Hi, we want to build a driverless stand-on pallet truck. Our warehouse customers can't find drivers for the dull runs between dock and floor storage, so it should do those alone. A person must still be able to step on, or walk beside it, and drive by hand. Plan on 200 a year.

It carries 2,000 kg with the load centre 600 mm from the fork face. Pallets are 800 x 1,200 to EN 13698, picked off the floor from the short side: openings 100 mm high and 227 wide, either side of a 145 centre block. I want at least 80 mm of air under the lifted pallet. Top speed is 1.5 m/s. Alone, it runs on level, dry indoor floors and must stop before it touches anyone. By hand it also climbs 5% dock ramps, with a rider of up to 150 kg. The rider needs side support that takes a 900 N lean, and the hand controls must take a 300 N shove. It navigates by reflectors on the walls and must see them over loads 1.8 m tall. Doors are 2.5 m high. Keep it under 950 mm wide, 2.2 m long when it drives itself, 2 m turning radius, and 1,100 kg with battery. Customers have 24 V chargers and an overhead hoist for battery changes, and expect six hours between charges. It has to pass ISO 3691-4. Use house blue on the main cover and the controls people touch.

We have the usual truck builder's shop: machining, sheet work, welding, sawing, bending, coating and some plastics work. Outside we can get castings, forgings, extrusions, gears, springs, mouldings, printed parts, rubber, circuit boards, hydraulics and drives.

---

**What the loads come to**

The truck will weigh about 950 kg, 325 of it battery. Alone and laden it is 2,950 kg; with a rider, 3,100. The lift raises the load, the battery and the fork frame, about 2,550 kg or 25 kN. With the load centre at 600, the load puts 7.3 kN on each fork's rollers with the forks low and 7.7 when raised, and the truck adds about 0.9.

**Forks that stand on the floor**

A counterbalanced truck could enter any pallet. But the length limit leaves 1,050 mm behind the forks, so its centre of mass sits about 525 behind the fork face. Balancing 2,000 kg at 600 then takes 2,000 x 600 / 525, about 2,300 kg, twice the limit. I put load rollers in the forks instead. The pallets are open underneath lengthwise, so the rollers reach the floor.

Each fork is 170 wide and 1,150 long, with its top at 85 when lowered. That leaves 15 under the pallet's deck and 17.5 beside the centre block. A 120 lift gives 105 of air under the pallet.

**One cylinder for both ends of the forks**

A cylinder in each fork would avoid the long rods. Each would have to pull about 50 kN, which at 140 bar needs more than a 67 bore, and there is only about 46 of height inside a lowered fork. So one upright cylinder stands in the front of the body, just behind the battery box. Its 55 bore gives 33 kN at 140 bar against the 25 needed. The pump's 11 l/min moves it at 77 mm/s.

The fork frame rises on a parallelogram of upper links and a rocker, all 125 between pins. Rocker cranks pull a rod in each fork, and each rod swings a wheel arm down. As the fork meets the pallet, the arm's reach is 166 and the crank's lever 27: 8.2 x 166 / 27 is 50 kN. The M25 x 1.5 rod ends carry that at about 114 MPa, and the 20 x 40 bushes in the eyes at 62 MPa. Rods and arms are therefore 42CrMo4. Right- and left-hand threads make each rod a turnbuckle, which levels its fork without drawing a pin.

**Driving and steering under a fixed motor**

A motor that turns with the wheel would twist its power cables through 180°. Mine stands still on the 20 thick drive plate, and its shaft runs down through the slewing ring into a bought 21.8:1 gearbox. At 1.5 m/s the 250 wheel turns at 115 rpm and the motor at 2,500, under its 2,600 limit. A 5% ramp with 2% rolling drag needs 3,100 x 9.81 x 0.07, or 2.1 kN. The drive gives 2.1 kN rated and 4.2 peak, enough for short dock ramps.

Turning the wheel on the spot takes at most 0.7 x 14.7 kN x 25 mm, or 257 N m, at the wheel's full 1,500 kg rating. The steering motor gives 1.27 N m x 250 x 0.85, or 270. Two sprung castors steady the body and leave the drive wheel its grip.

**Stopping for people**

The 20 N m brake holds 20 x 21.8 / 0.125, or 3.5 kN, at the tyre. Laden on the level that stops the truck in 0.95 m from 1.5 m/s. With 0.3 s of reaction it is 1.4 m, inside the 1.8 m field I set on the safety scanner under the platform's hinge. A switching rubber edge on the bumper backs it up. Forks first, the truck creeps at 0.3 m/s behind a safety sensor in each fork tip.

These devices have their own cables to a safety controller. Its relays feed the brake, valve and contactor coil, so a stop doesn't depend on the interface board's transistors.

**A person at the controls**

A tiller linked to the wheel would sweep about while the truck drives itself. This one turns only an angle sensor: ±45° of tiller gives ±90° of wheel. A 300 N shove 450 from the tilt pin puts 300 x 450 / 18.5, or 7.3 kN, on the stop bar, which sets the steel yoke.

The platform folds up and the side arms fold down. The truck drives itself only when sensors see both folded and the tiller upright. A rider at the platform's far edge loads its stop bar with 1,500 x 502 / 59, about 13 kN, so the bar is 30 thick and the arms rest close beside its brackets. A 900 N lean at a side arm's end gives about 270 MPa in its 28 x 5 tube of S355 when it pushes sideways, and about 9 kN on the latch plunger when it presses down.

**Seeing over the load**

A lifted 1.8 m load reaches 1,905. One central post would stand in front of the tiller and in the driver's view. Two posts at the body's edges leave 642 between their cable ducts, and carry a tray with the navigation laser's window from 2,152 up. The screen housing reaches from the near post toward the rider, so the battery still hoists out, 48 in front of it.

**Making 200 a year**

- Frames, forks, box and posts are laser-cut, folded and welded in S235 and S355. Stamping tools would not pay back on these sizes at this number.
- Most of the drive frame's lugs are reamed first and welded on mandrels; most other pivot holes in the weldments are reamed in line after welding.
- The slewing ring's seat is faced after welding, because welding pulls the plate out of flat.
- Wheel arms are investment cast, since hub, prongs and crank ears then come in one piece.
- The three large covers are vacuum formed in ABS, which asks for draft and round corners. The tiller's hoods and head shells are injection moulded.
- The small blue throttle wings and belly button are sintered PA12, with no tool.
- The tiller's arm is coated dark with its grips masked, and the grips are then coated blue.
- Drives, pump, battery, wheels, sensors and controllers are bought.

**Leads across a moving joint**

Battery and fork-sensor leads are gripped by grommets on the box's back and cross to the body in loops through tall slots, so they flex with the lift. Head cables run in the post ducts. The pressure hose loops from the pump to the cylinder's foot.

**Putting it together and opening it**

The linkage goes up into the fork frame from below. The two frames are pinned together, then come cylinder, drive unit, castors, motors and electrics. Deck, tiller, side arms, bumper and platform follow, then posts and head. The battery is then lowered in, under a lid that simply lifts off, and the blue cover closes the body. Two screws free the blue cover for service.

**Check against the brief**

The model that follows doesn't have the safety scanners for driving forks first yet, nor the side sensing for turns. Both must be in it before any truck is released.

- Payload 2,000 kg: lift force met, 33 kN against 25; fork strength to be tested under overload.
- Pallet fit and air: met, 105 mm.
- Speed: met by gearing. Ramp: met for short climbs at peak torque.
- Width: met without the side sensing and the scanners that must be added for driving forks first, 839 from stop button to rubber edge. Height: met, 2,214.
- Length: met without those scanners, 1,942 folded and 12 more at mid-lift. Turning radius, also without them: met with the platform folded, about 1,790; missed with it down for a rider, about 2,160. Taking 160 off the platform's 395 would leave too little to stand on, so I ask the buyer: is 2,160 acceptable with a rider?
- Mass: about 950 kg against 1,100, to be weighed.
- View over loads: met.
- Rider: met; where they are most stressed, the platform's two arms alone see 1,500 x 355 x 6 / (24 x 29²), about 160 MPa, against S355's 355. Walking beside: the controls allow it with the platform folded, but reach to the tiller and room for the feet must be worked out. Side support: met in the arm's tube, with a margin of 1.3 on yield. The weld at its root takes the same moment but has no bevel drawn; it needs one through the whole wall, and a load test. The 300 N shove: met in yoke, pin and the head's steel plate, which stays under 200 MPa; the plastic wings and button are to be tested.
- Six hours: 7.2 usable kWh at about 1 kW on average gives about 7 h; to be tested.
- Charger voltage: met. Hoisting: met. With the screen about centred on its post, the housing would pass 7 beside the battery and could crush a guiding hand, so it stands 65 nearer the rider, clear of the battery's way. The 48 between battery and housing, and the 51 between battery and posts, can still crush a hand, so the lift must be steady, and two ropes must come with each truck to guide the battery; they aren't in the model yet. The rider's view past the housing is to be checked.
- Stopping for people: 1.4 m toward the scanner, to be tested. Forks first it is missed: two narrow beams don't cover the load's full width, so safety scanners that do must be added. Where they can see past a load, and what length and width they cost, has to be worked out and tested. In tight turns the body also swings sideways, where the skirt hides people from the floor scanner; side sensing must be added.
- House blue: met on the main cover, throttle wings, belly button, grips, key pads, keys and reset button. Dark grips and the suppliers' own colours would miss it, so the grips are coated blue and the key pads, keys and reset button ordered in blue. The side arms' latch knob is still black and must be blue too. The stop and isolator mushrooms must be red, and are. ISO 3691-4: missed as it stands, because no safety scanner covers the load's full width forks first, or the body's sides in a turn. The rest awaits assessment.

Other trade-offs: facing the ring seat needs a mill that takes the whole welded frame, so that job may go outside. With the side arms raised, the tiller's head can land on their pads when it is swung wide and pulled 50° or more down, where the truck is already braked. A hand can be caught there, so this stays open: the tilt must stop sooner or the pads sit lower. Sway of the posts at the laser is still to be measured.

design.py (build123d, millimetres) builds the pieces and their assembly, and ends with product, the parts list, where each made piece names the folder of its shop programs. Its other words: bodies: what moves as one, the first standing still; joins: how the copies of a body hold; joints: a tree, each at 0 in the pose drawn; stops: copies that meet at the end of a range; loops: pins that close a linkage; couples: gears, screws, belts and cables; followers: pushed along until they touch; rolls: how it runs on the floor; springs: their two ends; cables: drawn only; order: each copy with the way it comes from, and how far; show: about six seconds of the product at work; along: threaded on before the wire is fixed; carries: the load of its use; yearly: how many are made in a year; spec: the ratings, loads, sizes and flows of such a product; drives: what moves each axis; tools: tool points with their payload; unit: two parts of one bought reducer or screw. Part 1 of 6:

FILE: design.py
"""Stand-on pallet truck AGV, 2,000 kg, 24 V, with a twin-post sensor gantry.

x runs from the fork face toward the rider, the forks point to -x, the screen is on the -y side.
"""

import functools
import math

from build123d import *


SIDES = (-1, 1)
LOW = (Align.CENTER, Align.CENTER, Align.MIN)
HIGH = (Align.CENTER, Align.CENTER, Align.MAX)
COUNTERSUNK = 2.24  # ISO 10642: the head's diameter over the thread's
HALF = 375  # half the body's width
EDGE_BREAK = 0.3  # on the cut edges of the plates that a hand meets


def polar(origin, length, angle):
    return origin[0] + length * math.cos(math.radians(angle)), origin[1] + length * math.sin(math.radians(angle))


def tan(angle):
    return math.tan(math.radians(angle))


def slope(a, b):
    return math.degrees(math.atan2(b[1] - a[1], b[0] - a[0]))


# Forks, for the 100 high openings of an EN 13698 pallet, 800 x 1200
FORK_L, FORK_W, FORK_Y, FORK_LOW, FORK_TOP, FORK_T, FORK_R = 1150, 170, 175, 33, 85, 6, 14
FORK_HEEL, NOSE_L, NOSE_GAP, NOSE_HALF, NOSE_LOW, EYE_Z = 40, 110, 2.25, 42, 42, 60  # the gap is the vee of a weld
STRIP_T, STRIP_IN, STRIP_FRONT = 10, 61, -900
SKID_X, SKID_Z, SKID_RAMP = (-860, -720), 23, 50  # each strip runs down beside the rod's eye as a skid, with a ramp at both ends
ROD_SLOT, HUB_WINDOW = (-120, 30), (36, 124)
TIP_D, TIP_L, TIP_WINDOW, TIP_BOSS, TIP_BACK = 18, 50, 16, (36, 30, 10), 7  # each tip sensor's lens lies this far behind the nose's face
TIP_FRONT = FORK_T + TIP_BOSS[2] - TIP_BACK
CONDUIT_D, CONDUIT_X, CONDUIT_Z = 8, (-870, 36), 40  # for the tip sensor's lead: between a strip and the fork's flank, below the pivot
CONDUIT_Y = FORK_Y - FORK_W / 2 + FORK_T + CONDUIT_D / 2
LEAD_Y, LEAD_PLATE, LEAD_Z, LEAD_PITCH = 98, (15, 40, 3), (372, 604), 12  # the fork leads are held by grommets in a plate on each frame
LEAD_SLOT = (52, 400, 590)  # width, from, to: they flex 11 clear of the bulkhead

# Battery box
BOX_L, BOX_LOW, BOX_FRONT_T, BOX_REAR_T, BOX_SIDE_T, FLOOR_T, FLOOR_Z = 262, 35, 10, 10, 6, 8, 110
LID_CROWN, LID_R, LID_T, LID_RIB_T, LID_SLOT = (190, 868), 560, 2, 5, (250, 90, 22)
LID_VENT = (55, 70, 70, 6)  # x, y, length, width
DOOR_L, DOOR_LOW, DOOR_TOP, DOOR_GAP = 212, 128, 762, 1.5
DOOR_VENTS, DOOR_PULL = (128, 12, (235, 282, 329)), (659, 112, 36)
SMALL_HOLE, DOOR_HOLES, SIDE_HOLE, SKIRT_HOLE = 5, [(x, 456) for x in (-46, 46, 78)], (314, 624), (471, 101)
DOOR_SCREWS = [(x, z) for x in (36, DOOR_L - 36) for z in (DOOR_LOW + 20, DOOR_TOP - 20)]
BATTEN = (200, 62, 6)  # behind the door's upper and lower edge
BATTERY = (236, 660, 660)  # it is hoisted out past the screen housing
BATTERY_X, BATTERY_TOP = (BOX_FRONT_T + BOX_L - BOX_REAR_T) / 2, FLOOR_Z + FLOOR_T + BATTERY[2]
BATTERY_STOP, BATTERY_STOP_Z, SIDE_PLAY = (8, 40), (150, 590), 1.5  # two bars hold each end of the battery
LID_RIB_Y, LID_RIB_LOW = HALF - BOX_SIDE_T - SIDE_PLAY - LID_RIB_T / 2, BATTERY_TOP + 40  # the outer ribs hold the lid sideways
PLUG, PLUG_X, PLUG_Y, PLUG_Z, PLUG_IN, POLE_PITCH = (90, 66, 34), 105, 265, BATTERY_TOP + 20, 25, 28  # the battery's plug, under the lid
POLE_PLATE, POLE_PLATE_Z, POLE_WAY_Z = (21, 52), 712, 636  # its leads are held on the box's back, and cross into the body below

# Lift linkage
LIFT, ARM_SWINGS = 120, (9.8, 21.4, 34.1, 48.3)  # the wheel arms' angle at each quarter of the lift
LINK_L, LINK_RISE = 125, 53  # the box stays 25 clear of the body at full lift
LINK_RUN = math.sqrt(LINK_L**2 - LINK_RISE**2)
ROCKER_AT, UPPER_AT, ARM_AT, BOGIE_AT = (230, 46), (286, 440), (-800, 66), (-969, 40)
ROCKER_END, UPPER_END = [(x + LINK_RUN, z + LINK_RISE) for x, z in (ROCKER_AT, UPPER_AT)]
HEEL_PIN, CRANK_PIN = polar(ROCKER_AT, 40, 161), polar(ARM_AT, 42, 217)
TIE_AT, TIE_D = polar(ROCKER_AT, 64, slope(ROCKER_AT, ROCKER_END)), 30
LUG_T, CHEEK_T, LINK_IN, CHEEK_IN, LOBE = 25, 12, 13, 20.5, 17
LINK_OUT, CHEEK_OUT = LINK_IN + CHEEK_T, CHEEK_IN + CHEEK_T
TIE_HALF = FORK_Y + CHEEK_OUT + 6
PIN_D, SHAFT_D, RAM_PIN_D, DOWEL_D, STOP_D, PLAY = 16, 20, 25, 8, 14, 0.04  # the play comes off the shaft
JIG_PLAY = 0.25  # of a pin through two lugs that are reamed first, and welded on a jig
# As the forks take the load, 15 up, each rod pulls 50 kN: 62 MPa on its eyes' bushes, 52 MPa on the hubs', and 50 MPa of amplitude in its thread
BUSH_OD, PIVOT_BUSH_OD, BUSH_L = 18, 23, LUG_T
HUB_D, HUB_L, WHEEL_ARM_W, PRONG_IN = 36, 118, 120, 48
HUB_SHIM_T, ROCKER_RING_T = 1.5, 7.5  # both are picked on assembly, and take up 2 either way between the weldments
KEEPER_D, KEEPER_L, KEEPER_Y, DOG_D, DOG_L, DOG_IN = 6, 12, STRIP_IN + STRIP_T / 2, 4, 3.25, 2.5  # an ISO 4028 set screw in one strip locks each pivot shaft
KEEPER_WAY_D, KEEPER_WAY_Z = 7, ARM_AT[1] - 24  # the front one's way up through the skid
ROD_D, ROD_PITCH, ROD_THREAD, ROD_IN, ROD_NUT = 25, 1.5, 46, 28, (32, 10)
ROD_FLATS = (22, 70, 32)  # across, from the front end, long: a turn of the rod sets it 3 longer or shorter
EYE_L, EYE_R, EYE_W, EYE_END = 100, 16, 40, 3
ROD_ANGLE = slope(CRANK_PIN, HEEL_PIN)
ROD_L = math.dist(HEEL_PIN, CRANK_PIN) - 2 * (EYE_L - ROD_IN)
ROLLER_D, ROLLER_W, ROLLER_PITCH, BOGIE_T, BOGIE_H, SHIM_T, AXLE_END = 80, 70, 104, 10, 38, 2, 18
BOGIE_SWING = (-8, 58)  # against its arm; a dowel in each prong meets the bogie plate's upper edge at both ends
BOGIE_STOP = polar(BOGIE_AT, (BOGIE_H + DOWEL_D) / 2 / math.cos(math.radians((BOGIE_SWING[1] - BOGIE_SWING[0]) / 2)), 90 - sum(BOGIE_SWING) / 2)
K5, N7 = 0.008, -0.02  # a bearing's seats on the shaft and in the housing, over the nominal size
BEARING_6204, BEARING_6005 = (20, 47, 14, 28.6), (25, 47, 12, 32)  # bore, outside, width, over the inner ring
CLIPS = {16: (15.2, 1), 20: (19, 1.2), 25: (23.9, 1.2)}  # DIN 471: groove, thickness

# Lift cylinder, measured from its foot pin
RAM_AT, RAM_L, RAM_BORE, RAM_OD, RAM_ROD, RAM_CAP_D = (332, 412), 290, 55, 65, 40, 70
RAM_CAP_TOP, RAM_SPIGOT, PISTON_L, GLAND_L, GLAND_THREAD, GLAND_DEEP, RAM_PORT = 52, 20, 38, 34, 58, 15, 35
PISTON_AT = RAM_CAP_TOP + RAM_SPIGOT  # the cap's spigot backs the weld, and parks the piston beyond the 18 of bore that it draws in
WELD_LAND, WELD_BEVEL = 1, 30  # barrel and cap make a single V, welded through the whole wall
PISTON_PLAY, GUIDE_AT, GUIDE_W, GUIDE_T = 0.5, 22, 9.7, 1.5  # the piston runs on a guide strip, and its iron stays off the bore
GLAND_AT = PISTON_AT + PISTON_L + LIFT
HORN_IN, HORN_R, HORN_LOW = 36, 24, 330
ROD_STUD, OIL_WELL = (16, 2, 21), (24, 44, 2)  # the piston's thread and its reach; the cap's bore, and the recess that spreads the oil under the piston
RAM_HEAD = (RAM_AT[0], RAM_AT[1] + RAM_L)
G14 = (13.16, 1.337)  # ISO 228 G1/4 oil port
SPOT_D, PORT_FACE, PORT_THREAD, PORT_DRILL = 24, RAM_CAP_D / 2 - 2.5, 13, 11.8  # its ISO 1179 spot face and hole
BONDED_SEAL = (13.74, 20.57, 2.03)

# Drive frame
BODY_FRONT, BODY_REAR = 295, 636
SKIRT_T, SKIRT_R, SKIRT_LOW, SKIRT_TOP = 8, 48, 35, 250
SIDE_T, SIDE_TOP, SIDE_LEAN = 5, 880, 12
INSIDE = HALF - SIDE_T
SIDE_EDGE = [(556 - (z - SKIRT_TOP) * tan(SIDE_LEAN), z) for z in (SKIRT_TOP, 776)]  # the side plate's rear edge, which the cover follows
SIDE_SLOTS = (378, 110, 8, -20, (358, 390, 422))  # middle x, length, width, slant, heights
FOOT_SCREWS, UNIT_SCREWS = [(361, 733), (387, 733), (322, 812)], [(384, 480), (436, 480)]
SEAM = 1.5  # between a cover and its neighbours
BULKHEAD_T, PLATE_Z, PLATE_T, PLATE_REAR, PLATE_HALF, WING_REAR = 12, 360, 20, 604, 315, 520
BULKHEAD_BACK, PLATE_TOP = BODY_FRONT + BULKHEAD_T, PLATE_Z + PLATE_T
TABLE_Z, TABLE_T, TABLE_HALF, TABLE_REAR = 852, 10, 100, 496  # the tiller's plate
CASTOR_AT, CASTOR_H, CASTOR_D, CASTOR_W, CASTOR_TRAIL, CASTOR_HOLES, SHELF_T = (520, 253.5), 215, 125, 50, 36, (100, 90), 12
CASTOR_PIVOT, CASTOR_STOP_R, CASTOR_SWING = (28, -112), 40, 8  # level with a new drive wheel at its stop, the wheel gives 9 from there
CASTOR_SEAT, CASTOR_SPRING = (-6, -78), (20, 40, 42)  # 9 shorter than free, the spring gives from 870 N on the wheel
SHELF_IN, RIB_Z, TAB_T = 62, (86, CASTOR_H + SHELF_T / 2), 8
BUMPER, BUMPER_T, BUMPER_Z, BUMPER_Y, BUMPER_X, BUMPER_R = 25, 12, 42, 387, (352, 766), 90
EDGE_DEEP, STAY_WALL, STAY_Y = 20, 2.5, 210  # the bumper's bar carries a switching rubber edge
BUMPER_PATH = [(BUMPER_X[0], -BUMPER_Y, 0), (BUMPER_X[1], -BUMPER_Y, 0), (BUMPER_X[1], BUMPER_Y, 0), (BUMPER_X[0], BUMPER_Y, 0)]
BLOCK, BUMPER_LUG, BUMPER_SCREWS = (54, 32, 30), (56, 30, 82, 6), (30, 69)  # length, width, height; width, from, to, thickness; apart, height
BLOCK_X, BLOCK_Y = BUMPER_X[0] - BLOCK[0] / 2, BUMPER_Y + EDGE_DEEP / 2
FLOOR_SCANNER, FLOOR_SCANNER_AT, FLOOR_SCANNER_HOLES, SCANNER_SHELF_T = 80, (679, 0, 132), 56, 6  # under the platform's hinge, it sweeps 70 above the floor
WAY_D, SKIRT_WAY, PLATE_WAY = 20, (-92, 125), (574, -140)  # the leads from outside pass the skirt (y, z) and the drive plate (x, y)

# Drive and steering
STEER_X, WHEEL_D, WHEEL_W, WHEEL_PCD = 468, 250, 100, 80
SPUR_RATIO, BEVEL_RATIO, LAYSHAFT_Y, SPUR_Z, SPUR_W, WHEEL_SEAT, SPLINE, SPLINE_Z = 3.3, 6.6, -72, 262, 16, -20, 17, 350
MODULE, RING_TEETH, PINION_TEETH, BACKLASH, MESH_ANGLE, GEAR_Z, GEAR_W, RING_BORE = 3, 90, 18, 0.25, 72, 300, 28, 186
PINION_AT = polar((STEER_X, 0), MODULE * (RING_TEETH + PINION_TEETH) / 2, MESH_ANGLE)
SLEW_D, SLEW_OD, SLEW_B, SLEW_PITCH, SLEW_PCI, SLEW_PCO, SLEW_N, SLEW_SINK = 115, 240, 28, 178, 139, 217, 12, 8.6
SLEW_Z = GEAR_Z + GEAR_W
SEAT_D, SEAT_DEEP = 164, 1  # the ring's seat under the drive plate is faced after welding, flat within 0.03
MOTOR_PILOT, MOTOR_HOLES, MOTOR_FLANGE, MOTOR_L, BRAKE_D, BRAKE_H = 100, 152, 16, 220, 130, 48
BRAKE_NM = 20  # 3.5 kN at the tyre: it slows the empty truck and a rider by 2.6 m/s2, too little to lift the load rollers, and holds it laden on 10%
STEER_PILOT, STEER_HOLES, STEER_FLANGE, KEY = 70, 72, 12, (6, 25, 2.8)

# Covers
WALL, SHELL, DRAFT = 4, 3, 2  # the formed covers' wall; the mouldings' wall and draft
SHUT_OFF, CORNER_R, BOSS_R = 3, SHELL / 2, SHELL / 4  # the draft of a wall with a window, where steel shuts on steel; the radius inside a corner, and at a boss's foot
COVER_TOP, COVER_TOP_X, COVER_KNEE_Z, COVER_DRAFT, COVER_FLUSH = SIDE_EDGE[1][1], 548, 495, 1.5, 508
COVER_KNEE = (COVER_TOP_X + (COVER_TOP - COVER_KNEE_Z) * tan(SIDE_LEAN), COVER_KNEE_Z)
COVER_SCREW, COVER_LEAN = (530, 482), Rot(0, SIDE_LEAN, 0)
FACET_ANGLE = 33  # the corner facets' normal, from +x
FACET = [(584, 830), (658, 530), (708, 440)]  # their distance from the origin, by height
NOTCH_HALF, NOTCH_LOW = 89, 704  # for the pivot cowl
KNOB_NOTCH = (132, 730)  # y, z: the cover draws off past the guard latch's knob
DECK_TOP, DECK_SHOULDER, DECK_TOP_X = TABLE_Z + TABLE_T + WALL, TABLE_Z + WALL + 1, 540
RIDGE_Y, RIDGE_W, RIDGE_FRONT, RIDGE_TOP = 200, 40, (335, 880), 902
TRAY_AT, TRAY_SIZE, TRAY_DEEP = (436, 268), (112, 68), 30
ISOLATOR_AT, DECK_KEY = (474, 160), (514, 158)
ISOLATOR, ISOLATOR_HOLES, ISOLATOR_NECK, ISOLATOR_TRAVEL = (44, 68, 76), 48, 20, 6  # it hangs under the tiller's plate
MUSHROOM_D, MUSHROOM_LOW, MUSHROOM_TOP = 52, 38, 74  # its knob, above that plate's underside
DECK_SCREWS = [(x, s * 88) for x in (322, 450) for s in SIDES]
SLEEVE_D, SLEEVE_HOLE = 8, 9  # steel sleeves take the screws' force past the formed covers
BUTTON_HOLE = 22.3  # IEC 60947-5-1 panel hole

# Gantry
POST_FRONT, POST_W, POST_LIP, POST_T, POST_TOP, CAP_T, FOOT_T = 300, 130, 26, 5, 1937, 10, 12
POST_HOLE_Z, HATCH, ANTENNA = 1895, (360, 1711, 46, 84), (331, 1800, 14, 114)
HATCH_RIM = 6  # round its raised cap
DUCT_X, DUCT_W, DUCT_IN, DUCT_T, DUCT_KNOBS = 354, 86, 321, 2, [(-18, 962), (22, 1412)]
CAP_SCREWS, CAP_WAY = [(334, 345), (412, 345)], (372, 345)
CONSOLE, CONSOLE_DEEP, BUTTON_X, BUTTON_Z = (298, 446, 945, 1263), 31, 368, (1215, 1160, 1107)
HOUSING, HOUSING_Y, HOUSING_DEEP, THIN = (297, 563, 1263, 1503), -387, 50, 2  # it stands clear of the battery's way
SCREEN_AT, SCREEN, SCREEN_WINDOW = (430, 1415), (248, 158), (228, 138)
TRAY_FRONT, TRAY_REAR, TRAY_HALF, TRAY_LIP, TRAY_T = 290, 557, 400, 30, 3
TRAY_TOP = POST_TOP + CAP_T + TRAY_T
HEAD_RIM = TRAY_TOP + 0.5
HEAD_FRONT, HEAD_REAR, HEAD_HALF, HEAD_TOP, HEAD_R, HEAD_DRAFT = 320, 546, 388, 2092, 30, 3
HEAD_PANELS = [(7, 240, 2056), (13, 82, 2022)]  # raised on the rear face: height, half width, top
HEAD_CHEEK = (408, 518, 2062, 7)  # raised on each end: from, to, top, height
LAMP_AT, LAMP, LAMP_HOLE = (382, 2037), (28, 76), 12.5
HEAD_WELL = (112, 2060)  # the laser's well: half width, floor
HEAD_PORT, PORT_R = (104, 42), 3  # the camera bracket's opening
LASER_X, LASER_HOLES, SCANNER_AT, SCANNER_HOLES = 425, 132, (498, -255), 64
STAND_T, STAND_TOP, LASER_WAY = 6, HEAD_WELL[1] - WALL, (110, 158, 14)  # the cover lifts off over the navigation laser, which stays on its stand
LASER_H, LASER_DOWEL_D, LASER_DOWELS, WELL_SCREWS = 96, 5, [(25, s * LASER_HOLES / 2) for s in SIDES], (136, 124)
LASER_HOLE, LASER_SLOT = LASER_DOWEL_D + 0.05, 7  # one dowel places the laser by a hole, the other only aims it by a slot
CAMERA_X, CAMERA_Z, CAMERA_HOLES, CAMERA_T = 612, 1935, 50, 4

# Electric units: length, width, height, and the middle of each on its plate
EAR, EAR_T = 7, 4
HEAT_T = 12
HEAT_UNITS = {"traction": ((164, 128, 62), (399, 454)), "steering": ((140, 66, 38), (392, 560)), "contactor": ((84, 48, 58), (400, 622)), "fuse": ((140, 32, 30), (388, 672))}
HEAD_UNITS = {"computer": ((190, 150, 56), (440, 215)), "radio": ((110, 60, 34), (392, -262))}
BULKHEAD_UNITS = {"converter": ((130, 76, 36), (-160, 700)), "sounder": ((84, 50, 36), (-160, 628))}
SAFETY_UNIT = ((150, 90, 70), (-173, -515))  # it lies across the drive plate: y, -x
BOARD, BOARD_AT, BOARD_HOLES, STANDOFF, PIN_PITCH = (150, 80, 1.6), (148, 710), (138, 68), 10, 2.5
BOARD_PLUGS = {"supply": (-55, 27), "head": (-26, 27), "safety": (16, 27), "tiller": (46, 27),
               "pallet": (-45, -27), "limits": (-25, -27), "drives": (-3, -27), "brake": (16, -27), "valve": (29, -27), "coil": (42, -27), "horn": (55, -27)}
LIMIT_Y, LIMIT_T, LIMIT_R, LIMIT_LAP, LIMIT_SLOT = FORK_Y - LINK_OUT - 10, 5, 75, 1.5, (20.4, 12.4)  # the link's edge passes each sensor's middle 2 before the lift ends
LIMIT_ANGLES = [180 + math.degrees(math.asin((LINK_RISE - h) / LINK_L) - s * math.asin((LOBE - LIMIT_LAP) / LIMIT_R)) for h, s in zip((0, LIFT), SIDES)]
LIMITS = [polar(UPPER_END, LIMIT_R, a) for a in LIMIT_ANGLES]
PROX_D, PROX_L, PROX_GAP = 12, 36, 1.5  # the inductive sensors, M12 x 1

# Gas springs
STRUT_L, STRUT_STROKE, STRUT_EYE_T, STRUT_LUG_T, STEP_STRUT_Y = 145, 40, 6, 6, 60

# Tiller
TILLER_X, TILT_AT, TILT, SWIVEL = 420, (375, 965), 60, 45  # at the swivel's stops the wheel is at full lock, and the grips are 60 clear of the posts
DRIVE_ZONE, UP_ZONE = (10, 45), (-8, 4)  # the tilts at which it drives by hand, and by itself
ARM_ANGLE, ARM_L, ARM_TAIL, ARM_W, ARM_WALL, GRIP_ANGLE = 62, 180, 28, 50, 3, 38
GRIP_AT = polar(TILT_AT, ARM_L, ARM_ANGLE)
COLUMN_D, COLUMN_LOW, COLUMN_TOP, COLUMN_PCD, SENSOR_PCD, SENSOR_H = 66, 800, 872, 86, 56, 22
SENSOR_HUB_D, SENSOR_HUB_L = 38, 10
SPINDLE_END, SENSOR_SET_Z = -SENSOR_H - SENSOR_HUB_L, -SENSOR_H - SENSOR_HUB_L / 2
YOKE_Z, YOKE_BASE_T, YOKE_T, YOKE_IN, SWIVEL_STOP_R = 882, 8, 6, 25.5, 51
SWIVEL_STOPS = [polar((TILLER_X, 0), SWIVEL_STOP_R, s * (SWIVEL + 2 * math.degrees(math.asin(STOP_D / 2 / SWIVEL_STOP_R)))) for s in SIDES]
SWIVEL_STOP_L = 24
TILT_BAR = polar(TILT_AT, (ARM_W + STOP_D) / 2 / math.cos(math.radians(TILT / 2)), ARM_ANGLE + 90 - TILT / 2)
TILLER_STRUT = [polar(TILT_AT, 38, -56), polar(TILT_AT, 132, 45)]  # on the yoke, on the arm
TILLER_STRUT_Y = 0.5 + STRUT_EYE_T / 2 - ARM_W / 2
VANE_R, VANE_ANGLE, VANE_Y, VANE_T = 46, -85, 16, 4  # a vane under the arm covers a sensor all through the drive zone
FINGER_R, FINGER_ANGLE = 64, VANE_ANGLE + DRIVE_ZONE[1] - UP_ZONE[1]  # its finger covers a second one only while the tiller is up
TILT_SENSOR_AT, UP_SENSOR_AT = polar(TILT_AT, VANE_R, VANE_ANGLE), polar(TILT_AT, FINGER_R, FINGER_ANGLE)
HOOD_LOW, HOOD_SLOT, HOOD_SCREWS = 879, 36, [(354, 960), (404, 906)]
HOOD_SIDE = [(506, HOOD_LOW - 30), (508, 926, 22), (470, 942, 50), (428, 992, 60), (364, 1030, 26), (332, 994, 40), (326, HOOD_LOW - 30)]
HOOD_BULGE = [(476, HOOD_LOW - 30), (460, 932, 24), (416, 956, 60), (345, 940, 22), (331, HOOD_LOW - 30)]
HOOD_HALF = (62, 76)
SPINE, SPINE_T, GUSSET = (226, 36), 6, (58, 22, 4)
GRIP_D, GRIP_WALL, GRIP_R = 25, 2, 40
GRIP_PATH = [(25, 6, 0), (25, 165, 0), (147, 165, 0), (188, 14, 0)]
HEAD_MID = (SPINE_T + GRIP_D) / 2  # the shells' parting lies in the grips' plane
HEAD_ROWS = [(-62, 38, 16, 40), (-10, 47, 30, 58), (60, 54, 42, 68), (125, 56, 46, 66), (185, 50, 36, 62), (236.5, 45, 28, 56)]  # along the head: half width, above, below
HEAD_SCREWS = [(u, s * 24) for u in (70, 135) for s in SIDES]
THROTTLE_U, THROTTLE_HOLES, WING_IN, WING_W, BELLY_U, BELLY_TRAVEL = 214, 36, 52, 42, 241, 4
BELLY_SIDE, BELLY_HALF = [(-10, -54), (36, -48, 16), (44, -6, 60), (30, 30, 16), (-10, 30)], 43
TONGUE_W, TONGUE_IN, TONGUE_PLAY, SOCKET_WALL = 40, 33, 0.3, 4  # the belly button slides on the spine's tongue, whose end is its stop
TONGUE_END, BELLY_SCREW_U = BELLY_U + TONGUE_IN, BELLY_U + 9  # a screw's head keeps it on
BELLY_SPRING = (6.2, 8, 20)  # 6 shorter than free, it returns the button with 16 N
BELLY_SPRING_U = TONGUE_END + BELLY_TRAVEL - BELLY_SPRING[2]
KEY_PAD, KEY_PAD_AT = (54, 10, 2), (50, 42.5, 16)  # lift, lower and horn, in a recess on each shoulder of the head

# Guard arms
GUARD_AT, GUARD_D, GUARD_WALL, GUARD_R, GUARD_FOLD = (562, 808), 28, 5, 56, 86  # folded, the pads lie behind the bumper's bar
GUARD_Y, GUARD_Z, GUARD_ROOT, GUARD_END = 300, 917, 168, 1090
STUB_D, STUB_PLAY, STUB_SPIGOT, LATCH_HUB_D, LATCH_HUB_L = 30, 0.08, 20, 45, 117  # each arm is welded to a shaft of its own, and a hub joins the two
GUARD_PIN_D, GUARD_PINS = 8, (14, 30)  # each shaft's two spring pins bear 1280 N m
FLANGED_OD, FLANGED_L, FLANGE_D, FLANGE_T = 34, 16, 42, 2
GUARD_PATH = [(0, GUARD_ROOT, 0), (0, 264, 0), (120, GUARD_Y, GUARD_Z - GUARD_AT[1]), (GUARD_END - GUARD_AT[0], GUARD_Y, GUARD_Z - GUARD_AT[1])]
PAD_FRONT, PAD_SCREWS, PAD_SEAT = 742, (140, 314), 16
PAD_ROWS = [(0, 22, 17), (8, 28, 21), (40, 32, 22), (200, 42, 22), (345, 51, 22), (362, 51, 22), (372, 47, 21), (378, 40, 17), (380, 32, 12)]  # along the pad: half height, half thickness
LATCH_R, LATCH_ANGLE, LATCH_TIP, LATCH_T, LATCH_STOP_R = 55, -100, 16, 12, 36  # 900 N on an arm's end loads the plunger with 8.8 kN
LATCH_NOSE, RAMP_ROOT, RAMP_FROM, RAMP_ANGLE = (47, 25, 6), 28, 13, 30  # the ramp that pushes the plunger back
LATCH_PAST = 2  # the upper stop lies this far past the latch, so that the plunger always finds its hole
PLUNGER_D, PLUNGER_AF, LATCH_PIN, LATCH_TRAVEL, PLUNGER_L, LOCK_NUT = 24, 30, 16, 10, 20, 8  # the finger runs close beside the lug, so the plunger stands out only 2
LATCH_HOLE = LATCH_PIN + 0.25
LUG_OUT = STRIP_IN + STRIP_T
LATCH_AT, LATCH_Y = polar(GUARD_AT, LATCH_R, LATCH_ANGLE), LUG_OUT + LOCK_NUT - PLUNGER_L - 0.5 - LATCH_T / 2
LATCH_LEAD = math.degrees(math.asin((LATCH_TIP + STOP_D / 2) / LATCH_STOP_R))
LATCH_STOPS = [polar(GUARD_AT, LATCH_STOP_R, a) for a in (LATCH_ANGLE + LATCH_PAST + LATCH_LEAD, LATCH_ANGLE - GUARD_FOLD - LATCH_LEAD)]
GUARD_SENSOR_AT = polar(GUARD_AT, LATCH_STOP_R, LATCH_ANGLE - GUARD_FOLD)  # it sees the finger when the arms are folded
COWL_SCREWS = [(GUARD_AT[0], GUARD_AT[1] + s * 30) for s in SIDES]  # the near one below the shaft; the far one above it
COWL_SIDE = [(540, 707), (574, 709, 10), (603, 786, 24), (605, 824, 30), (558, 873, 40), (502, 875)]
COWL_SEAT = LUG_OUT + STANDOFF + SHELL

# Platform
STEP_FRONT, STEP_REAR, STEP_HALF, STEP_LOW, STEP_TOP, STEP_T, STEP_R = 785, 1180, 248, 150, 184, 3, (30, 68)
MAT_T, STUD, STUD_H, STUD_PITCH, STUDS = 4, (21, 24), 2.5, (31, 35), (11, 12)
STEP_HINGE, STEP_FOLD, STEP_ARM_IN, STEP_BAR, STEP_BAR_D = (678, 194), 90, 130, (737, 119), 30
STEP_BRACKET_IN = STEP_ARM_IN + CHEEK_T + 1
RAMP = [(STEP_FRONT, STEP_TOP), (STEP_HINGE[0] + 6, STEP_HINGE[1] + 40)]  # welded along the plate's front edge, which it stiffens
LEDGE = (12, 240, 10)  # folded, the ramp's upper edge lands on this bar
LEDGE_TOP = STEP_HINGE[1] + RAMP[1][0] - STEP_HINGE[0] - STEP_T * math.sin(math.radians(slope(*RAMP)))
STEP_STRUT = [polar(STEP_HINGE, 27, -40), polar(STEP_HINGE, 130, -15)]  # on the skirt, on the platform
SWITCH_MAT_T, MAT_LEAD, MAT_LEAD_D = 2, (805, -105), 10  # it senses the rider
STEP_SENSOR_AT = (-132, 200)  # y, z: it sees the ramp's edge when the platform is folded
FLAG_T, FLAG_SCREW = 3, (STEP_HINGE[0], STEP_HINGE[1] - 20)  # a flag keeps each hinge pin from turning
STEP_GRIP = 2 * CHEEK_T + 1 + FLAG_T

# Bought screws: head diameter and key, by thread
CAP_HEADS = {4: (7, 3), 5: (8.5, 4), 6: (10, 5), 8: (13, 6), 10: (16, 8), 12: (18, 10)}  # ISO 4762
BUTTON_HEADS = {5: (9.5, 3), 6: (10.5, 4), 8: (14, 5)}  # ISO 7380; ISO 10642 has the same keys


def outline(*corners):
    """A flat outline through corners (x, y) or (x, y, radius)."""
    with BuildSketch() as flat:
        Polygon(*[c[:2] for c in corners], align=None)
        for x, y, *radius in corners:
            if radius and radius[0] > 0:
                fillet(flat.vertices().sort_by_distance((x, y, 0))[0], radius[0])
    return flat.sketch


def mirrored(half):
    """The corners of an outline that is symmetric about its first axis, from those on one side."""
    return [*half, *[(x, -y, *r) for x, y, *r in reversed(half) if y]]


def turn_at(a, b, c):
    """+1 where the way a, b, c turns left, -1 where it turns right."""
    return math.copysign(1, (b[0] - a[0]) * (c[1] - b[1]) - (b[1] - a[1]) * (c[0] - b[0]))


def beside(line, by):
    """An open line of corners moved to its left; the corners' radii stay concentric."""
    ways = [(Vector(b[:2]) - Vector(a[:2])).normalized() for a, b in zip(line, line[1:])]
    lefts = [Vector(-w.Y, w.X) for w in (ways[0], *ways, ways[-1])]
    moved = []
    for k, (corner, m, n) in enumerate(zip(line, lefts, lefts[1:])):
        p = Vector(corner[:2]) + (m + n) * (by / (1 + m.dot(n)))
        moved.append((p.X, p.Y, *[r - by * turn_at(line[k - 1], corner, line[k + 1]) for r in corner[2:]]))
    return moved


def folded(line, t):
    """The section of a bent sheet: the line is one of its faces, and the metal lies to its left."""
    return outline(*line, *reversed(beside(line, t)))


def edges_broken(blank, t, only=lambda edge: True):
    """A sheet piece of that thickness, chamfered along both sides of its outline and slots."""
    normals = {}
    for face in blank.faces():
        for edge in face.edges().filter_by(only):
            if not edge.is_closed and abs(edge.length - t) > 0.01:
                normals.setdefault(edge, []).append(face.normal_at(edge @ 0.5))
    cut = [edge @ 0.5 for edge, pair in normals.items() if pair[0].get_angle(pair[-1]) > 80]
    with BuildPart() as piece:
        add(blank)
        chamfer([edge for edge in piece.edges() if edge @ 0.5 in cut], EDGE_BREAK)
    return piece.part


def span(x0, x1, y0, y1, radius=0):
    """A rectangle between its edges."""
    return outline((x0, y0, radius), (x1, y0, radius), (x1, y1, radius), (x0, y1, radius))


def lobed(*circles):
    """The outline that is drawn tight round circles (x, y, radius) and plain corners (x, y), anticlockwise."""
    circles = [(*c, 0)[:3] for c in circles]
    ways = [slope(a, b) - math.degrees(math.acos((a[2] - b[2]) / math.dist(a[:2], b[:2]))) for a, b in zip(circles, circles[1:] + circles[:1])]
    with BuildSketch() as flat:
        with BuildLine():
            for k, (a, b) in enumerate(zip(circles, circles[1:] + circles[:1])):
                Line(polar(a, a[2], ways[k]), polar(b, b[2], ways[k]))
                if a[2]:
                    CenterArc(a[:2], a[2], ways[k - 1], (ways[k] - ways[k - 1]) % 360)
        make_face()
    return flat.sketch


def holes(d, *places):
    """Circles of that diameter, for a sketch to lose."""
    with BuildSketch() as flat:
        with Locations(*places):
            Circle(d / 2)
    return flat.sketch


def grid(middle, wide, high):
    """Four places at the corners of a rectangle."""
    return [(middle[0] + a * wide / 2, middle[1] + b * high / 2) for a in SIDES for b in SIDES]


def ring_of(middle, d, count, first=0):
    return [polar(middle, d / 2, first + 360 * k / count) for k in range(count)]


def ears(unit):
    """Where an electric unit's two screws go."""
    (long, _, _), (x, y) = unit
    return [(x + s * (long / 2 - EAR), y) for s in SIDES]


def across(y):
    """The side view's plane at that y; it faces -y."""
    return Plane.XZ.offset(-y)


def x_on(line, z):
    """Where a line of corners (x, z), with z rising, crosses that height."""
    a, b = next(((a, b) for a, b in zip(line, line[1:]) if z <= b[1]), line[-2:])
    return a[0] + (b[0] - a[0]) * (z - a[1]) / (b[1] - a[1])


def aim(at, way):
    """The place of a round piece: its origin, and where its z points."""
    return Location(Plane(at, z_dir=way))


def sideways(place, y, side):
    """The same for a place (x, z) of the side view, pointing across the truck."""
    return aim((place[0], y, place[1]), (0, side, 0))


def lying(place, y):
    """The same, with the piece's y upright."""
    return Pos(place[0], y, place[1]) * Rot(90, 0, 0)


def leaning(place, y, angle):
    """At a place (x, z) of the side view, with x rising at that angle."""
    return Pos(place[0], y, place[1]) * Rot(0, -angle, 0)


# ---------------------------------------------------------------- Fork frame


def nose_line():
    """The outer face of a fork's nose, from the left flank round to the right."""
    return mirrored([(NOSE_L - FORK_L - NOSE_GAP, FORK_W / 2), (-FORK_L, NOSE_HALF, 26)])


def fork_blank():
    half, flat, shoulder = FORK_W / 2, FORK_W / 2 - FORK_R, NOSE_L - FORK_L
    inner = beside(nose_line(), FORK_T + 0.2)
    taper = x_on([(x, y) for x, y, *_ in inner[1::-1]], flat)
    with BuildPart() as fork:
        with BuildSketch(Plane.YZ.offset(shoulder)):
            add(folded([(half, FORK_LOW), (half, FORK_TOP, FORK_R), (-half, FORK_TOP, FORK_R), (-half, FORK_LOW)], FORK_T))
        extrude(amount=FORK_HEEL - shoulder)
        with BuildSketch(Plane.XY.offset(FORK_TOP)):  # the top runs on into the nose
            add(outline(*mirrored([(shoulder, flat), (taper, flat), inner[1]])))
        extrude(amount=-FORK_T)
        with BuildSketch(Plane.XY.offset(FORK_TOP)):
            with Locations((BOGIE_AT[0], 0)):
                RectangleRounded(ROLLER_PITCH + ROLLER_D + 6, ROLLER_W + 10, 8)  # the rollers' window
            add(span(ROD_SLOT[0], FORK_HEEL + 20, -ROD_SLOT[1] / 2, ROD_SLOT[1] / 2, 8))  # the pull rod rises into this slot
            with Locations((ARM_AT[0], 0)):
                RectangleRounded(*HUB_WINDOW, 4)  # the wheel arm's hub lies in this one, just under the load
        extrude(amount=-FORK_T, mode=Mode.SUBTRACT)
    return fork.part


def make_fork():
    way, flat = (SHAFT_D + 1) / 2, FORK_W / 2 - FORK_R
    with BuildPart() as fork:
        add(edges_broken(fork_blank(), FORK_T, lambda edge: round(abs(edge.center().Y)) != flat))
        with BuildSketch(Plane.YZ.offset(NOSE_L - FORK_L)):  # the break on the two edges that run into the bends
            with Locations(*[(s * flat, FORK_TOP) for s in SIDES]):
                RegularPolygon(EDGE_BREAK, 4)
        extrude(amount=-NOSE_L, mode=Mode.SUBTRACT)
        with Locations(*[sideways(ARM_AT, s * FORK_W / 2, s) for s in SIDES]):
            CounterSinkHole(way, way + EDGE_BREAK, FORK_R, 90)
    return fork.part


def make_fork_nose():
    with BuildPart() as nose:
        extrude(Plane.XY.offset(NOSE_LOW) * folded(nose_line(), FORK_T), amount=FORK_TOP - NOSE_LOW)
        extrude(Plane.YZ.offset(-FORK_L) * holes(TIP_WINDOW, (0, EYE_Z)), amount=FORK_T, mode=Mode.SUBTRACT)  # the tip sensor looks out here, and cannot pass
    return nose.part


def make_tip_boss():
    with BuildPart() as boss:
        with BuildSketch(Plane.YZ):
            RectangleRounded(*TIP_BOSS[:2], 4)
            Circle(TIP_D / 2, mode=Mode.SUBTRACT)  # M18 x 1
        extrude(amount=TIP_BOSS[2])
    return boss.part


def fork_strip_blank():
    """It runs on under the box's rear wall, which takes the cylinder's push."""
    under = FORK_TOP - FORK_T
    skid = [(STRIP_FRONT, FORK_LOW), *[(x, SKID_Z, 20) for x in SKID_X], (SKID_X[1] + SKID_RAMP, FORK_LOW)]
    with BuildPart() as strip:
        with BuildSketch(Plane.XZ):
            add(outline((STRIP_FRONT, under), *skid, (140, FORK_LOW), (170, 27), (BOX_L, 27, 20),
                        (BOX_L, FLOOR_Z), (FORK_HEEL + 30, FLOOR_Z), (FORK_HEEL + 4, under)))
            add(holes(SHAFT_D, ARM_AT, ROCKER_AT), mode=Mode.SUBTRACT)
        extrude(amount=STRIP_T / 2, both=True)
    return strip.part


def make_fork_strip():
    way = KEEPER_WAY_D / 2
    with BuildPart() as strip:
        add(edges_broken(fork_strip_blank(), STRIP_T))
        with Locations(*[leaning(pivot, 0, 0) for pivot in (ARM_AT, ROCKER_AT)]):
            Cylinder(KEEPER_D / 2, FORK_LOW, align=HIGH, mode=Mode.SUBTRACT)  # M6
        with Locations((ARM_AT[0], 0, KEEPER_WAY_Z)):
            Cylinder(way, KEEPER_WAY_Z, align=HIGH, mode=Mode.SUBTRACT)
            Cone(way, 0, way / tan(59), align=LOW, mode=Mode.SUBTRACT)
    return strip.part


def make_conduit():
    with BuildPart() as conduit:
        extrude(Plane.YZ.offset(CONDUIT_X[0]) * round_section(CONDUIT_D, 1), amount=CONDUIT_X[1] - CONDUIT_X[0])
    return conduit.part


def grommet_plate(deep, wide, d, places):
    with BuildPart() as plate:
        with BuildSketch():
            add(outline(*mirrored([(0, wide / 2), (deep, wide / 2, 5)])))
            add(holes(d, *[(deep / 2, y) for y in places]), mode=Mode.SUBTRACT)
        extrude(amount=LEAD_PLATE[2] / 2, both=True)
    return plate.part


def make_lead_plate():
    return grommet_plate(*LEAD_PLATE[:2], 8, [k * LEAD_PITCH for k in (-1, 0, 1)])


def make_pole_plate():
    return grommet_plate(*POLE_PLATE, 13, [s * POLE_PITCH / 2 for s in SIDES])


def lid_z(x):
    """The height of the lid's underside."""
    return LID_CROWN[1] - LID_R + math.sqrt(LID_R**2 - (x - LID_CROWN[0]) ** 2)


def box_front_blank():
    half = HALF - BOX_SIDE_T
    with BuildPart() as wall:
        with BuildSketch(Plane.YZ):
            add(span(-half, half, BOX_LOW, round(lid_z(0)) - 2))
            for side in SIDES:
                y = side * FORK_Y
                add(span(y - FORK_W / 2 - 0.2, y + FORK_W / 2 + 0.2, 0, FORK_TOP, FORK_R - 1), mode=Mode.SUBTRACT)
                add(span(y - ROD_SLOT[1] / 2, y + ROD_SLOT[1] / 2, 0, FORK_TOP + 6, 4), mode=Mode.SUBTRACT)  # for the raised pull rod
            add(holes(18, (0, EYE_Z + 10)), mode=Mode.SUBTRACT)  # M18 x 1 for the pallet sensor
        extrude(amount=BOX_FRONT_T)
    return wall.part


def make_box_front():
    return edges_broken(box_front_blank(), BOX_FRONT_T)


def box_rear_blank():
    half = HALF - BOX_SIDE_T
    with BuildPart() as wall:
        with BuildSketch(Plane.YZ):
            add(span(-half, half, FLOOR_Z, round(lid_z(BOX_L)) - 2))
            add(span(PLUG_Y - POLE_PITCH, PLUG_Y + POLE_PITCH, PLUG_Z - 50, LID_CROWN[1] + 20, 10), mode=Mode.SUBTRACT)  # the plug's leads lift out of this notch
        extrude(amount=BOX_REAR_T)
    return wall.part


def make_box_rear():
    return edges_broken(box_rear_blank(), BOX_REAR_T)


def make_box_floor():
    half = HALF - BOX_SIDE_T - BATTEN[2] - 1
    with BuildPart() as floor:
        with BuildSketch():
            add(span(BOX_FRONT_T, BOX_L - BOX_REAR_T, -half, half))
            add(holes(20, *[(BATTERY_X, y) for y in (-310, 0, 310)]), mode=Mode.SUBTRACT)  # drains
        extrude(amount=FLOOR_T)
    return floor.part


def make_battery_stop():
    with BuildPart() as stop:
        Box(BOX_L - BOX_FRONT_T - BOX_REAR_T, *BATTERY_STOP)
    return stop.part


def box_side_blank():
    with BuildPart() as side:
        with BuildSketch(Plane.XZ):
            add(span(0, BOX_L, BOX_LOW, LID_CROWN[1] + 5))
            with Locations((LID_CROWN[0], LID_CROWN[1] - LID_R)):
                Circle(LID_R, mode=Mode.INTERSECT)
            add(span(-20, DOOR_L, DOOR_LOW, DOOR_TOP, 8), mode=Mode.SUBTRACT)
        extrude(amount=BOX_SIDE_T / 2, both=True)
    return side.part


def make_box_side():
    return edges_broken(box_side_blank(), BOX_SIDE_T)


def make_door_batten():
    long, high, thick = BATTEN
    with BuildPart() as batten:
        with BuildSketch(Plane.XZ):
            add(span(BOX_FRONT_T + 2, BOX_FRONT_T + 2 + long + 20, -high / 2, high / 2, 4))
            add(holes(6, *[(x, 0) for x, _ in DOOR_SCREWS[::2]]), mode=Mode.SUBTRACT)  # M6
        extrude(amount=thick / 2, both=True)
    return batten.part


def box_door_blank():
    """About its own middle line, so that one piece serves both sides."""
    (long, wide, heights), (z, pull_l, pull_h), half = DOOR_VENTS, DOOR_PULL, DOOR_L / 2 - DOOR_GAP
    with BuildPart() as door:
        with BuildSketch(Plane.XZ):
            add(span(-half, half, DOOR_LOW + DOOR_GAP, DOOR_TOP - DOOR_GAP, 7))
            with Locations(*[(0, h) for h in heights]):
                SlotOverall(long, wide, mode=Mode.SUBTRACT)
            with Locations((0, z)):
                Ellipse(pull_l / 2, pull_h / 2, mode=Mode.SUBTRACT)
            add(holes(SMALL_HOLE, *DOOR_HOLES), mode=Mode.SUBTRACT)
        extrude(amount=-BOX_SIDE_T)
        with Locations(*[sideways((x - DOOR_L / 2, z), 0, -1) for x, z in DOOR_SCREWS]):
            CounterSinkHole(3.3, COUNTERSUNK * 3, BOX_SIDE_T, 90)
    return door.part


def make_box_door():
    return edges_broken(box_door_blank(), BOX_SIDE_T)


def box_lid_blank():
    with BuildPart() as lid:
        with BuildSketch(Plane.XZ):
            middle = (LID_CROWN[0], LID_CROWN[1] - LID_R)
            with Locations(middle):
                Circle(LID_R + LID_T)
                Circle(LID_R, mode=Mode.SUBTRACT)
            add(outline(middle, *[polar(middle, 2 * LID_R, slope(middle, (x, lid_z(x)))) for x in (BOX_L, 0)]), mode=Mode.INTERSECT)
        extrude(amount=HALF, both=True)
        with BuildSketch(Plane.XY.offset(LID_CROWN[1] - 20)):  # finger holes
            with Locations(*[(LID_CROWN[0], s * LID_SLOT[0]) for s in SIDES]):
                SlotOverall(*LID_SLOT[1:], rotation=90)
        extrude(amount=40, mode=Mode.SUBTRACT)
        vent = (LID_VENT[0], lid_z(LID_VENT[0]))
        with BuildSketch(Plane(leaning(vent, 0, slope(middle, vent) - 90))):  # vents for the charging gas
            with Locations(*[(0, s * LID_VENT[1]) for s in SIDES]):
                SlotOverall(*LID_VENT[2:])
        extrude(amount=10, both=True, mode=Mode.SUBTRACT)
    return lid.part


def make_box_lid():
    return edges_broken(box_lid_blank(), LID_T)


def make_lid_rib():
    """Holds the lid's curve, and drops between the box's walls."""
    with BuildPart() as rib:
        with BuildSketch(Plane.XZ):
            add(span(BOX_FRONT_T + 1, BOX_L - BOX_REAR_T - 1, LID_RIB_LOW, LID_CROWN[1] + 5, 4))
            with Locations((LID_CROWN[0], LID_CROWN[1] - LID_R)):
                Circle(LID_R, mode=Mode.INTERSECT)
        extrude(amount=LID_RIB_T / 2, both=True)
    return rib.part


def make_lift_horn():
    top = RAM_HEAD[1] + HORN_R
    with BuildPart() as horn:
        with BuildSketch(Plane.XZ):
            add(lobed((BOX_L, HORN_LOW), (BOX_L + 10, HORN_LOW), (*RAM_HEAD, HORN_R), (BOX_L, top)))
            add(holes(RAM_PIN_D, RAM_HEAD), mode=Mode.SUBTRACT)
        extrude(amount=CHEEK_T / 2, both=True)
    return horn.part


def make_box_lug():
    with BuildPart() as lug:
        with BuildSketch(Plane.XZ):
            add(lobed((BOX_L, UPPER_AT[1] - 30), (*UPPER_AT, LOBE + 3), (BOX_L, UPPER_AT[1] + 30)))
            add(holes(BUSH_OD, UPPER_AT), mode=Mode.SUBTRACT)
        extrude(amount=LUG_T / 2, both=True)
    return lug.part


# ---------------------------------------------------------------- Lift linkage


def turned(*corners):
    """The half section of a round piece, from corners (radius, z)."""
    return Plane.XZ * outline(*corners)


def sleeve(inner, outer, z0, z1, edge=0.5):
    """The half section of a ring with broken edges."""
    a, b = inner / 2, outer / 2
    bore = [(a, z1 - edge), (a, z0 + edge)] if inner else []
    return turned(*bore, (a + edge * bool(inner), z0), (b - edge, z0), (b, z0 + edge), (b, z1 - edge), (b - edge, z1), (a + edge * bool(inner), z1))


def cross_holes(d, *heights):
    """Holes along y through a round piece, for it to lose."""
    return extrude(Plane.XZ * holes(d, *[(0, z) for z in heights]), amount=LATCH_HUB_D, both=True, mode=Mode.PRIVATE)


def make_hub():
    with BuildPart() as hub:
        revolve(sleeve(PIVOT_BUSH_OD, HUB_D, -HUB_L / 2, HUB_L / 2), Axis.Z)
    return hub.part

def make_pivot_shaft():
    """It stands still in the strips; the set screw's seat lies at its end, where it does not bend."""
    end, seat = STRIP_IN + STRIP_T + 2, DOG_D / 2 + 0.1
    with BuildPart() as shaft:
        revolve(sleeve(0, SHAFT_D - PLAY, -end, end, 1), Axis.Z)
        with Locations(aim((0, DOG_IN - SHAFT_D / 2, KEEPER_Y), (0, -1, 0))):
            Cylinder(seat, DOG_L, align=LOW, mode=Mode.SUBTRACT)
            Cone(0, seat, seat / tan(59), align=HIGH, mode=Mode.SUBTRACT)
    return shaft.part


def clevis_pin(d, grip, play=PLAY):
    """A headed pin: the head bears on z = 0, and the circlip lies 0.3 beyond the grip."""
    r, (groove, thick), z = (d - play) / 2, CLIPS[d], -grip - 0.3
    end = z - thick - 3.1
    with BuildPart() as pin:
        revolve(turned((0, 4), (d / 2 + 2.5, 4), (d / 2 + 3, 3.5), (d / 2 + 3, 0), (r, 0), (r, z), (groove / 2, z), (groove / 2, z - thick - 0.1), (r, z - thick - 0.1),
                       (r, end + 1), (r - 1, end), (0, end)), Axis.Z)
    return pin.part


def make_link_pin():
    return clevis_pin(PIN_D, 2 * LINK_OUT)


def make_rod_pin():
    """A circlip at each end: a head would not pass the wheel arm's prong."""
    r, (groove, thick), z = (SHAFT_D - PLAY) / 2, CLIPS[SHAFT_D], CHEEK_OUT + 0.3
    end = z + thick + 3.1
    half = [(0, end), (r - 1, end), (r, end - 1), (r, z + thick + 0.1), (groove / 2, z + thick + 0.1), (groove / 2, z), (r, z)]
    with BuildPart() as pin:
        revolve(turned(*mirrored(half)), Axis.Z)
    return pin.part


def make_bogie_pin():
    return clevis_pin(SHAFT_D, WHEEL_ARM_W)


def make_ram_pin():
    return clevis_pin(RAM_PIN_D, 2 * (HORN_IN + CHEEK_T), JIG_PLAY)


def make_rocker_cheek():
    with BuildPart() as cheek:
        with BuildSketch(Plane.XZ):
            hub, tie = (*ROCKER_AT, ROCKER_AT[1] - SKID_Z), (*TIE_AT, TIE_D / 2 + 9)
            add([lobed(hub, tie, (*HEEL_PIN, LOBE + 2)), lobed(tie, (*ROCKER_END, LOBE + 2))])
            add(holes(HUB_D + 0.3, ROCKER_AT), mode=Mode.SUBTRACT)
            add(holes(TIE_D + 0.3, TIE_AT), mode=Mode.SUBTRACT)
            add(holes(SHAFT_D, HEEL_PIN, ROCKER_END), mode=Mode.SUBTRACT)
        extrude(amount=CHEEK_T / 2, both=True)
    return cheek.part


def make_rocker_tie():
    with BuildPart() as tie:
        Cylinder(TIE_D / 2, 2 * TIE_HALF)
    return tie.part


def make_link_plate():
    with BuildPart() as link:
        with BuildSketch(Plane.XZ):
            add(lobed((0, 0, LOBE), (LINK_L, 0, LOBE)))
            add(holes(PIN_D, (0, 0), (LINK_L, 0)), mode=Mode.SUBTRACT)
        extrude(amount=CHEEK_T / 2, both=True)
    return link.part


def arm_lobes():
    """The wheel arm's crank pin, bogie pin and stop, from its pivot."""
    return [(x - ARM_AT[0], z - ARM_AT[1]) for x, z in (CRANK_PIN, BOGIE_AT, BOGIE_STOP)]


def wheel_arm_casting():
    """The prongs stay under the fork's top, and are deep enough for the hole that the crank's pin goes in by."""
    crank, bogie, stop = arm_lobes()
    ear = lobed((0, 0, HUB_D / 2), (*crank, EYE_R))
    with BuildPart() as arm:
        Cylinder(HUB_D / 2, WHEEL_ARM_W, rotation=(90, 0, 0))
        for side in SIDES:
            with BuildSketch(across(side * (WHEEL_ARM_W / 2 + PRONG_IN) / 2)):
                add([ear, lobed((0, 0, FORK_TOP - FORK_T - 1 - ARM_AT[1]), (*stop, 10), (*bogie, EYE_R), (*crank, EYE_R))])
            extrude(amount=(WHEEL_ARM_W / 2 - PRONG_IN) / 2, both=True)
            extrude(across(side * (CHEEK_IN + CHEEK_T / 2)) * ear, amount=CHEEK_T / 2, both=True)
    return arm.part


def make_wheel_arm():
    crank, bogie, stop = arm_lobes()
    with BuildPart() as arm:
        add(wheel_arm_casting())
        with BuildSketch(Plane.XZ):
            Circle(PIVOT_BUSH_OD / 2)
            add(holes(SHAFT_D, crank, bogie))
            add(holes(DOWEL_D, stop))
        extrude(amount=WHEEL_ARM_W, both=True, mode=Mode.SUBTRACT)
    return arm.part


def heel_outline():
    return lobed((-EYE_END, 0, EYE_R), (EYE_L, -EYE_R), (EYE_L, EYE_R))


def eye_outline():
    """The front eye from the side, hollowed where it passes under the wheel arm's hub."""
    hub = polar((0, 0), math.dist(CRANK_PIN, ARM_AT), slope(CRANK_PIN, ARM_AT) - ROD_ANGLE)
    with BuildSketch() as flat:
        add(heel_outline())
        add(holes(HUB_D + 4, hub), mode=Mode.SUBTRACT)
    return flat.sketch


def rod_end(side_view):
    with BuildPart() as eye:
        with BuildSketch(Plane.XZ):
            add(side_view)
            Circle(PIVOT_BUSH_OD / 2, mode=Mode.SUBTRACT)
        extrude(amount=EYE_W / 2, both=True)
        with Locations(aim((EYE_L, 0, 0), (1, 0, 0))):
            add(tapped(ROD_D, ROD_PITCH, ROD_IN + 6), mode=Mode.SUBTRACT)
    return eye.part


def make_rod_eye():
    return rod_end(eye_outline())  # M25 x 1.5, right-hand


def make_heel_eye():
    return rod_end(heel_outline())  # M25 x 1.5, left-hand


def tapped(d, pitch, depth):
    """A blind tapped hole below z = 0, with the tap drill's run-on and point."""
    core, floor = (d - pitch) / 2, -depth - 3 * pitch
    with BuildPart() as hole:
        revolve(turned((0, 0), (d / 2, 0), (d / 2, -depth), (core, -depth), (core, floor), (0, floor - core / tan(59))), Axis.Z)
    return hole.part


def make_pull_rod():
    """A turnbuckle: it is turned in place, from under the raised fork, until the fork is level, and a nut locks each end."""
    across_flats, start, long = ROD_FLATS
    with BuildPart() as rod:
        Cylinder(ROD_D / 2, ROD_L, rotation=(0, 90, 0), align=LOW)  # M25 x 1.5: right-hand in front, left-hand at the heel
        with BuildSketch():
            for side in SIDES:
                add(span(start, start + long, side * across_flats / 2, side * ROD_D))
        extrude(amount=ROD_D, both=True, mode=Mode.SUBTRACT)
    return rod.part


def make_bogie_plate():
    with BuildPart() as plate:
        with BuildSketch(Plane.XZ):
            SlotCenterToCenter(ROLLER_PITCH, BOGIE_H)
            Circle(PIVOT_BUSH_OD / 2, mode=Mode.SUBTRACT)
            add(holes(AXLE_END, *[(s * ROLLER_PITCH / 2, 0) for s in SIDES]), mode=Mode.SUBTRACT)
        extrude(amount=BOGIE_T / 2, both=True)
    return plate.part


def make_roller_axle():
    r, tip, seat, shoulder = (SHAFT_D + K5) / 2, (AXLE_END + 0.05) / 2, ROLLER_W / 2 - BEARING_6204[2], ROLLER_W / 2 + SHIM_T
    half = [(tip - 0.8, shoulder + BOGIE_T), (tip, shoulder + BOGIE_T - 0.8), (tip, shoulder), (r - 0.3, shoulder), (r, shoulder - 0.3), (r, seat), (r + 2.5, seat)]
    with BuildPart() as axle:
        revolve(turned(*mirrored([(0, shoulder + BOGIE_T), *half])), Axis.Z)
    return axle.part
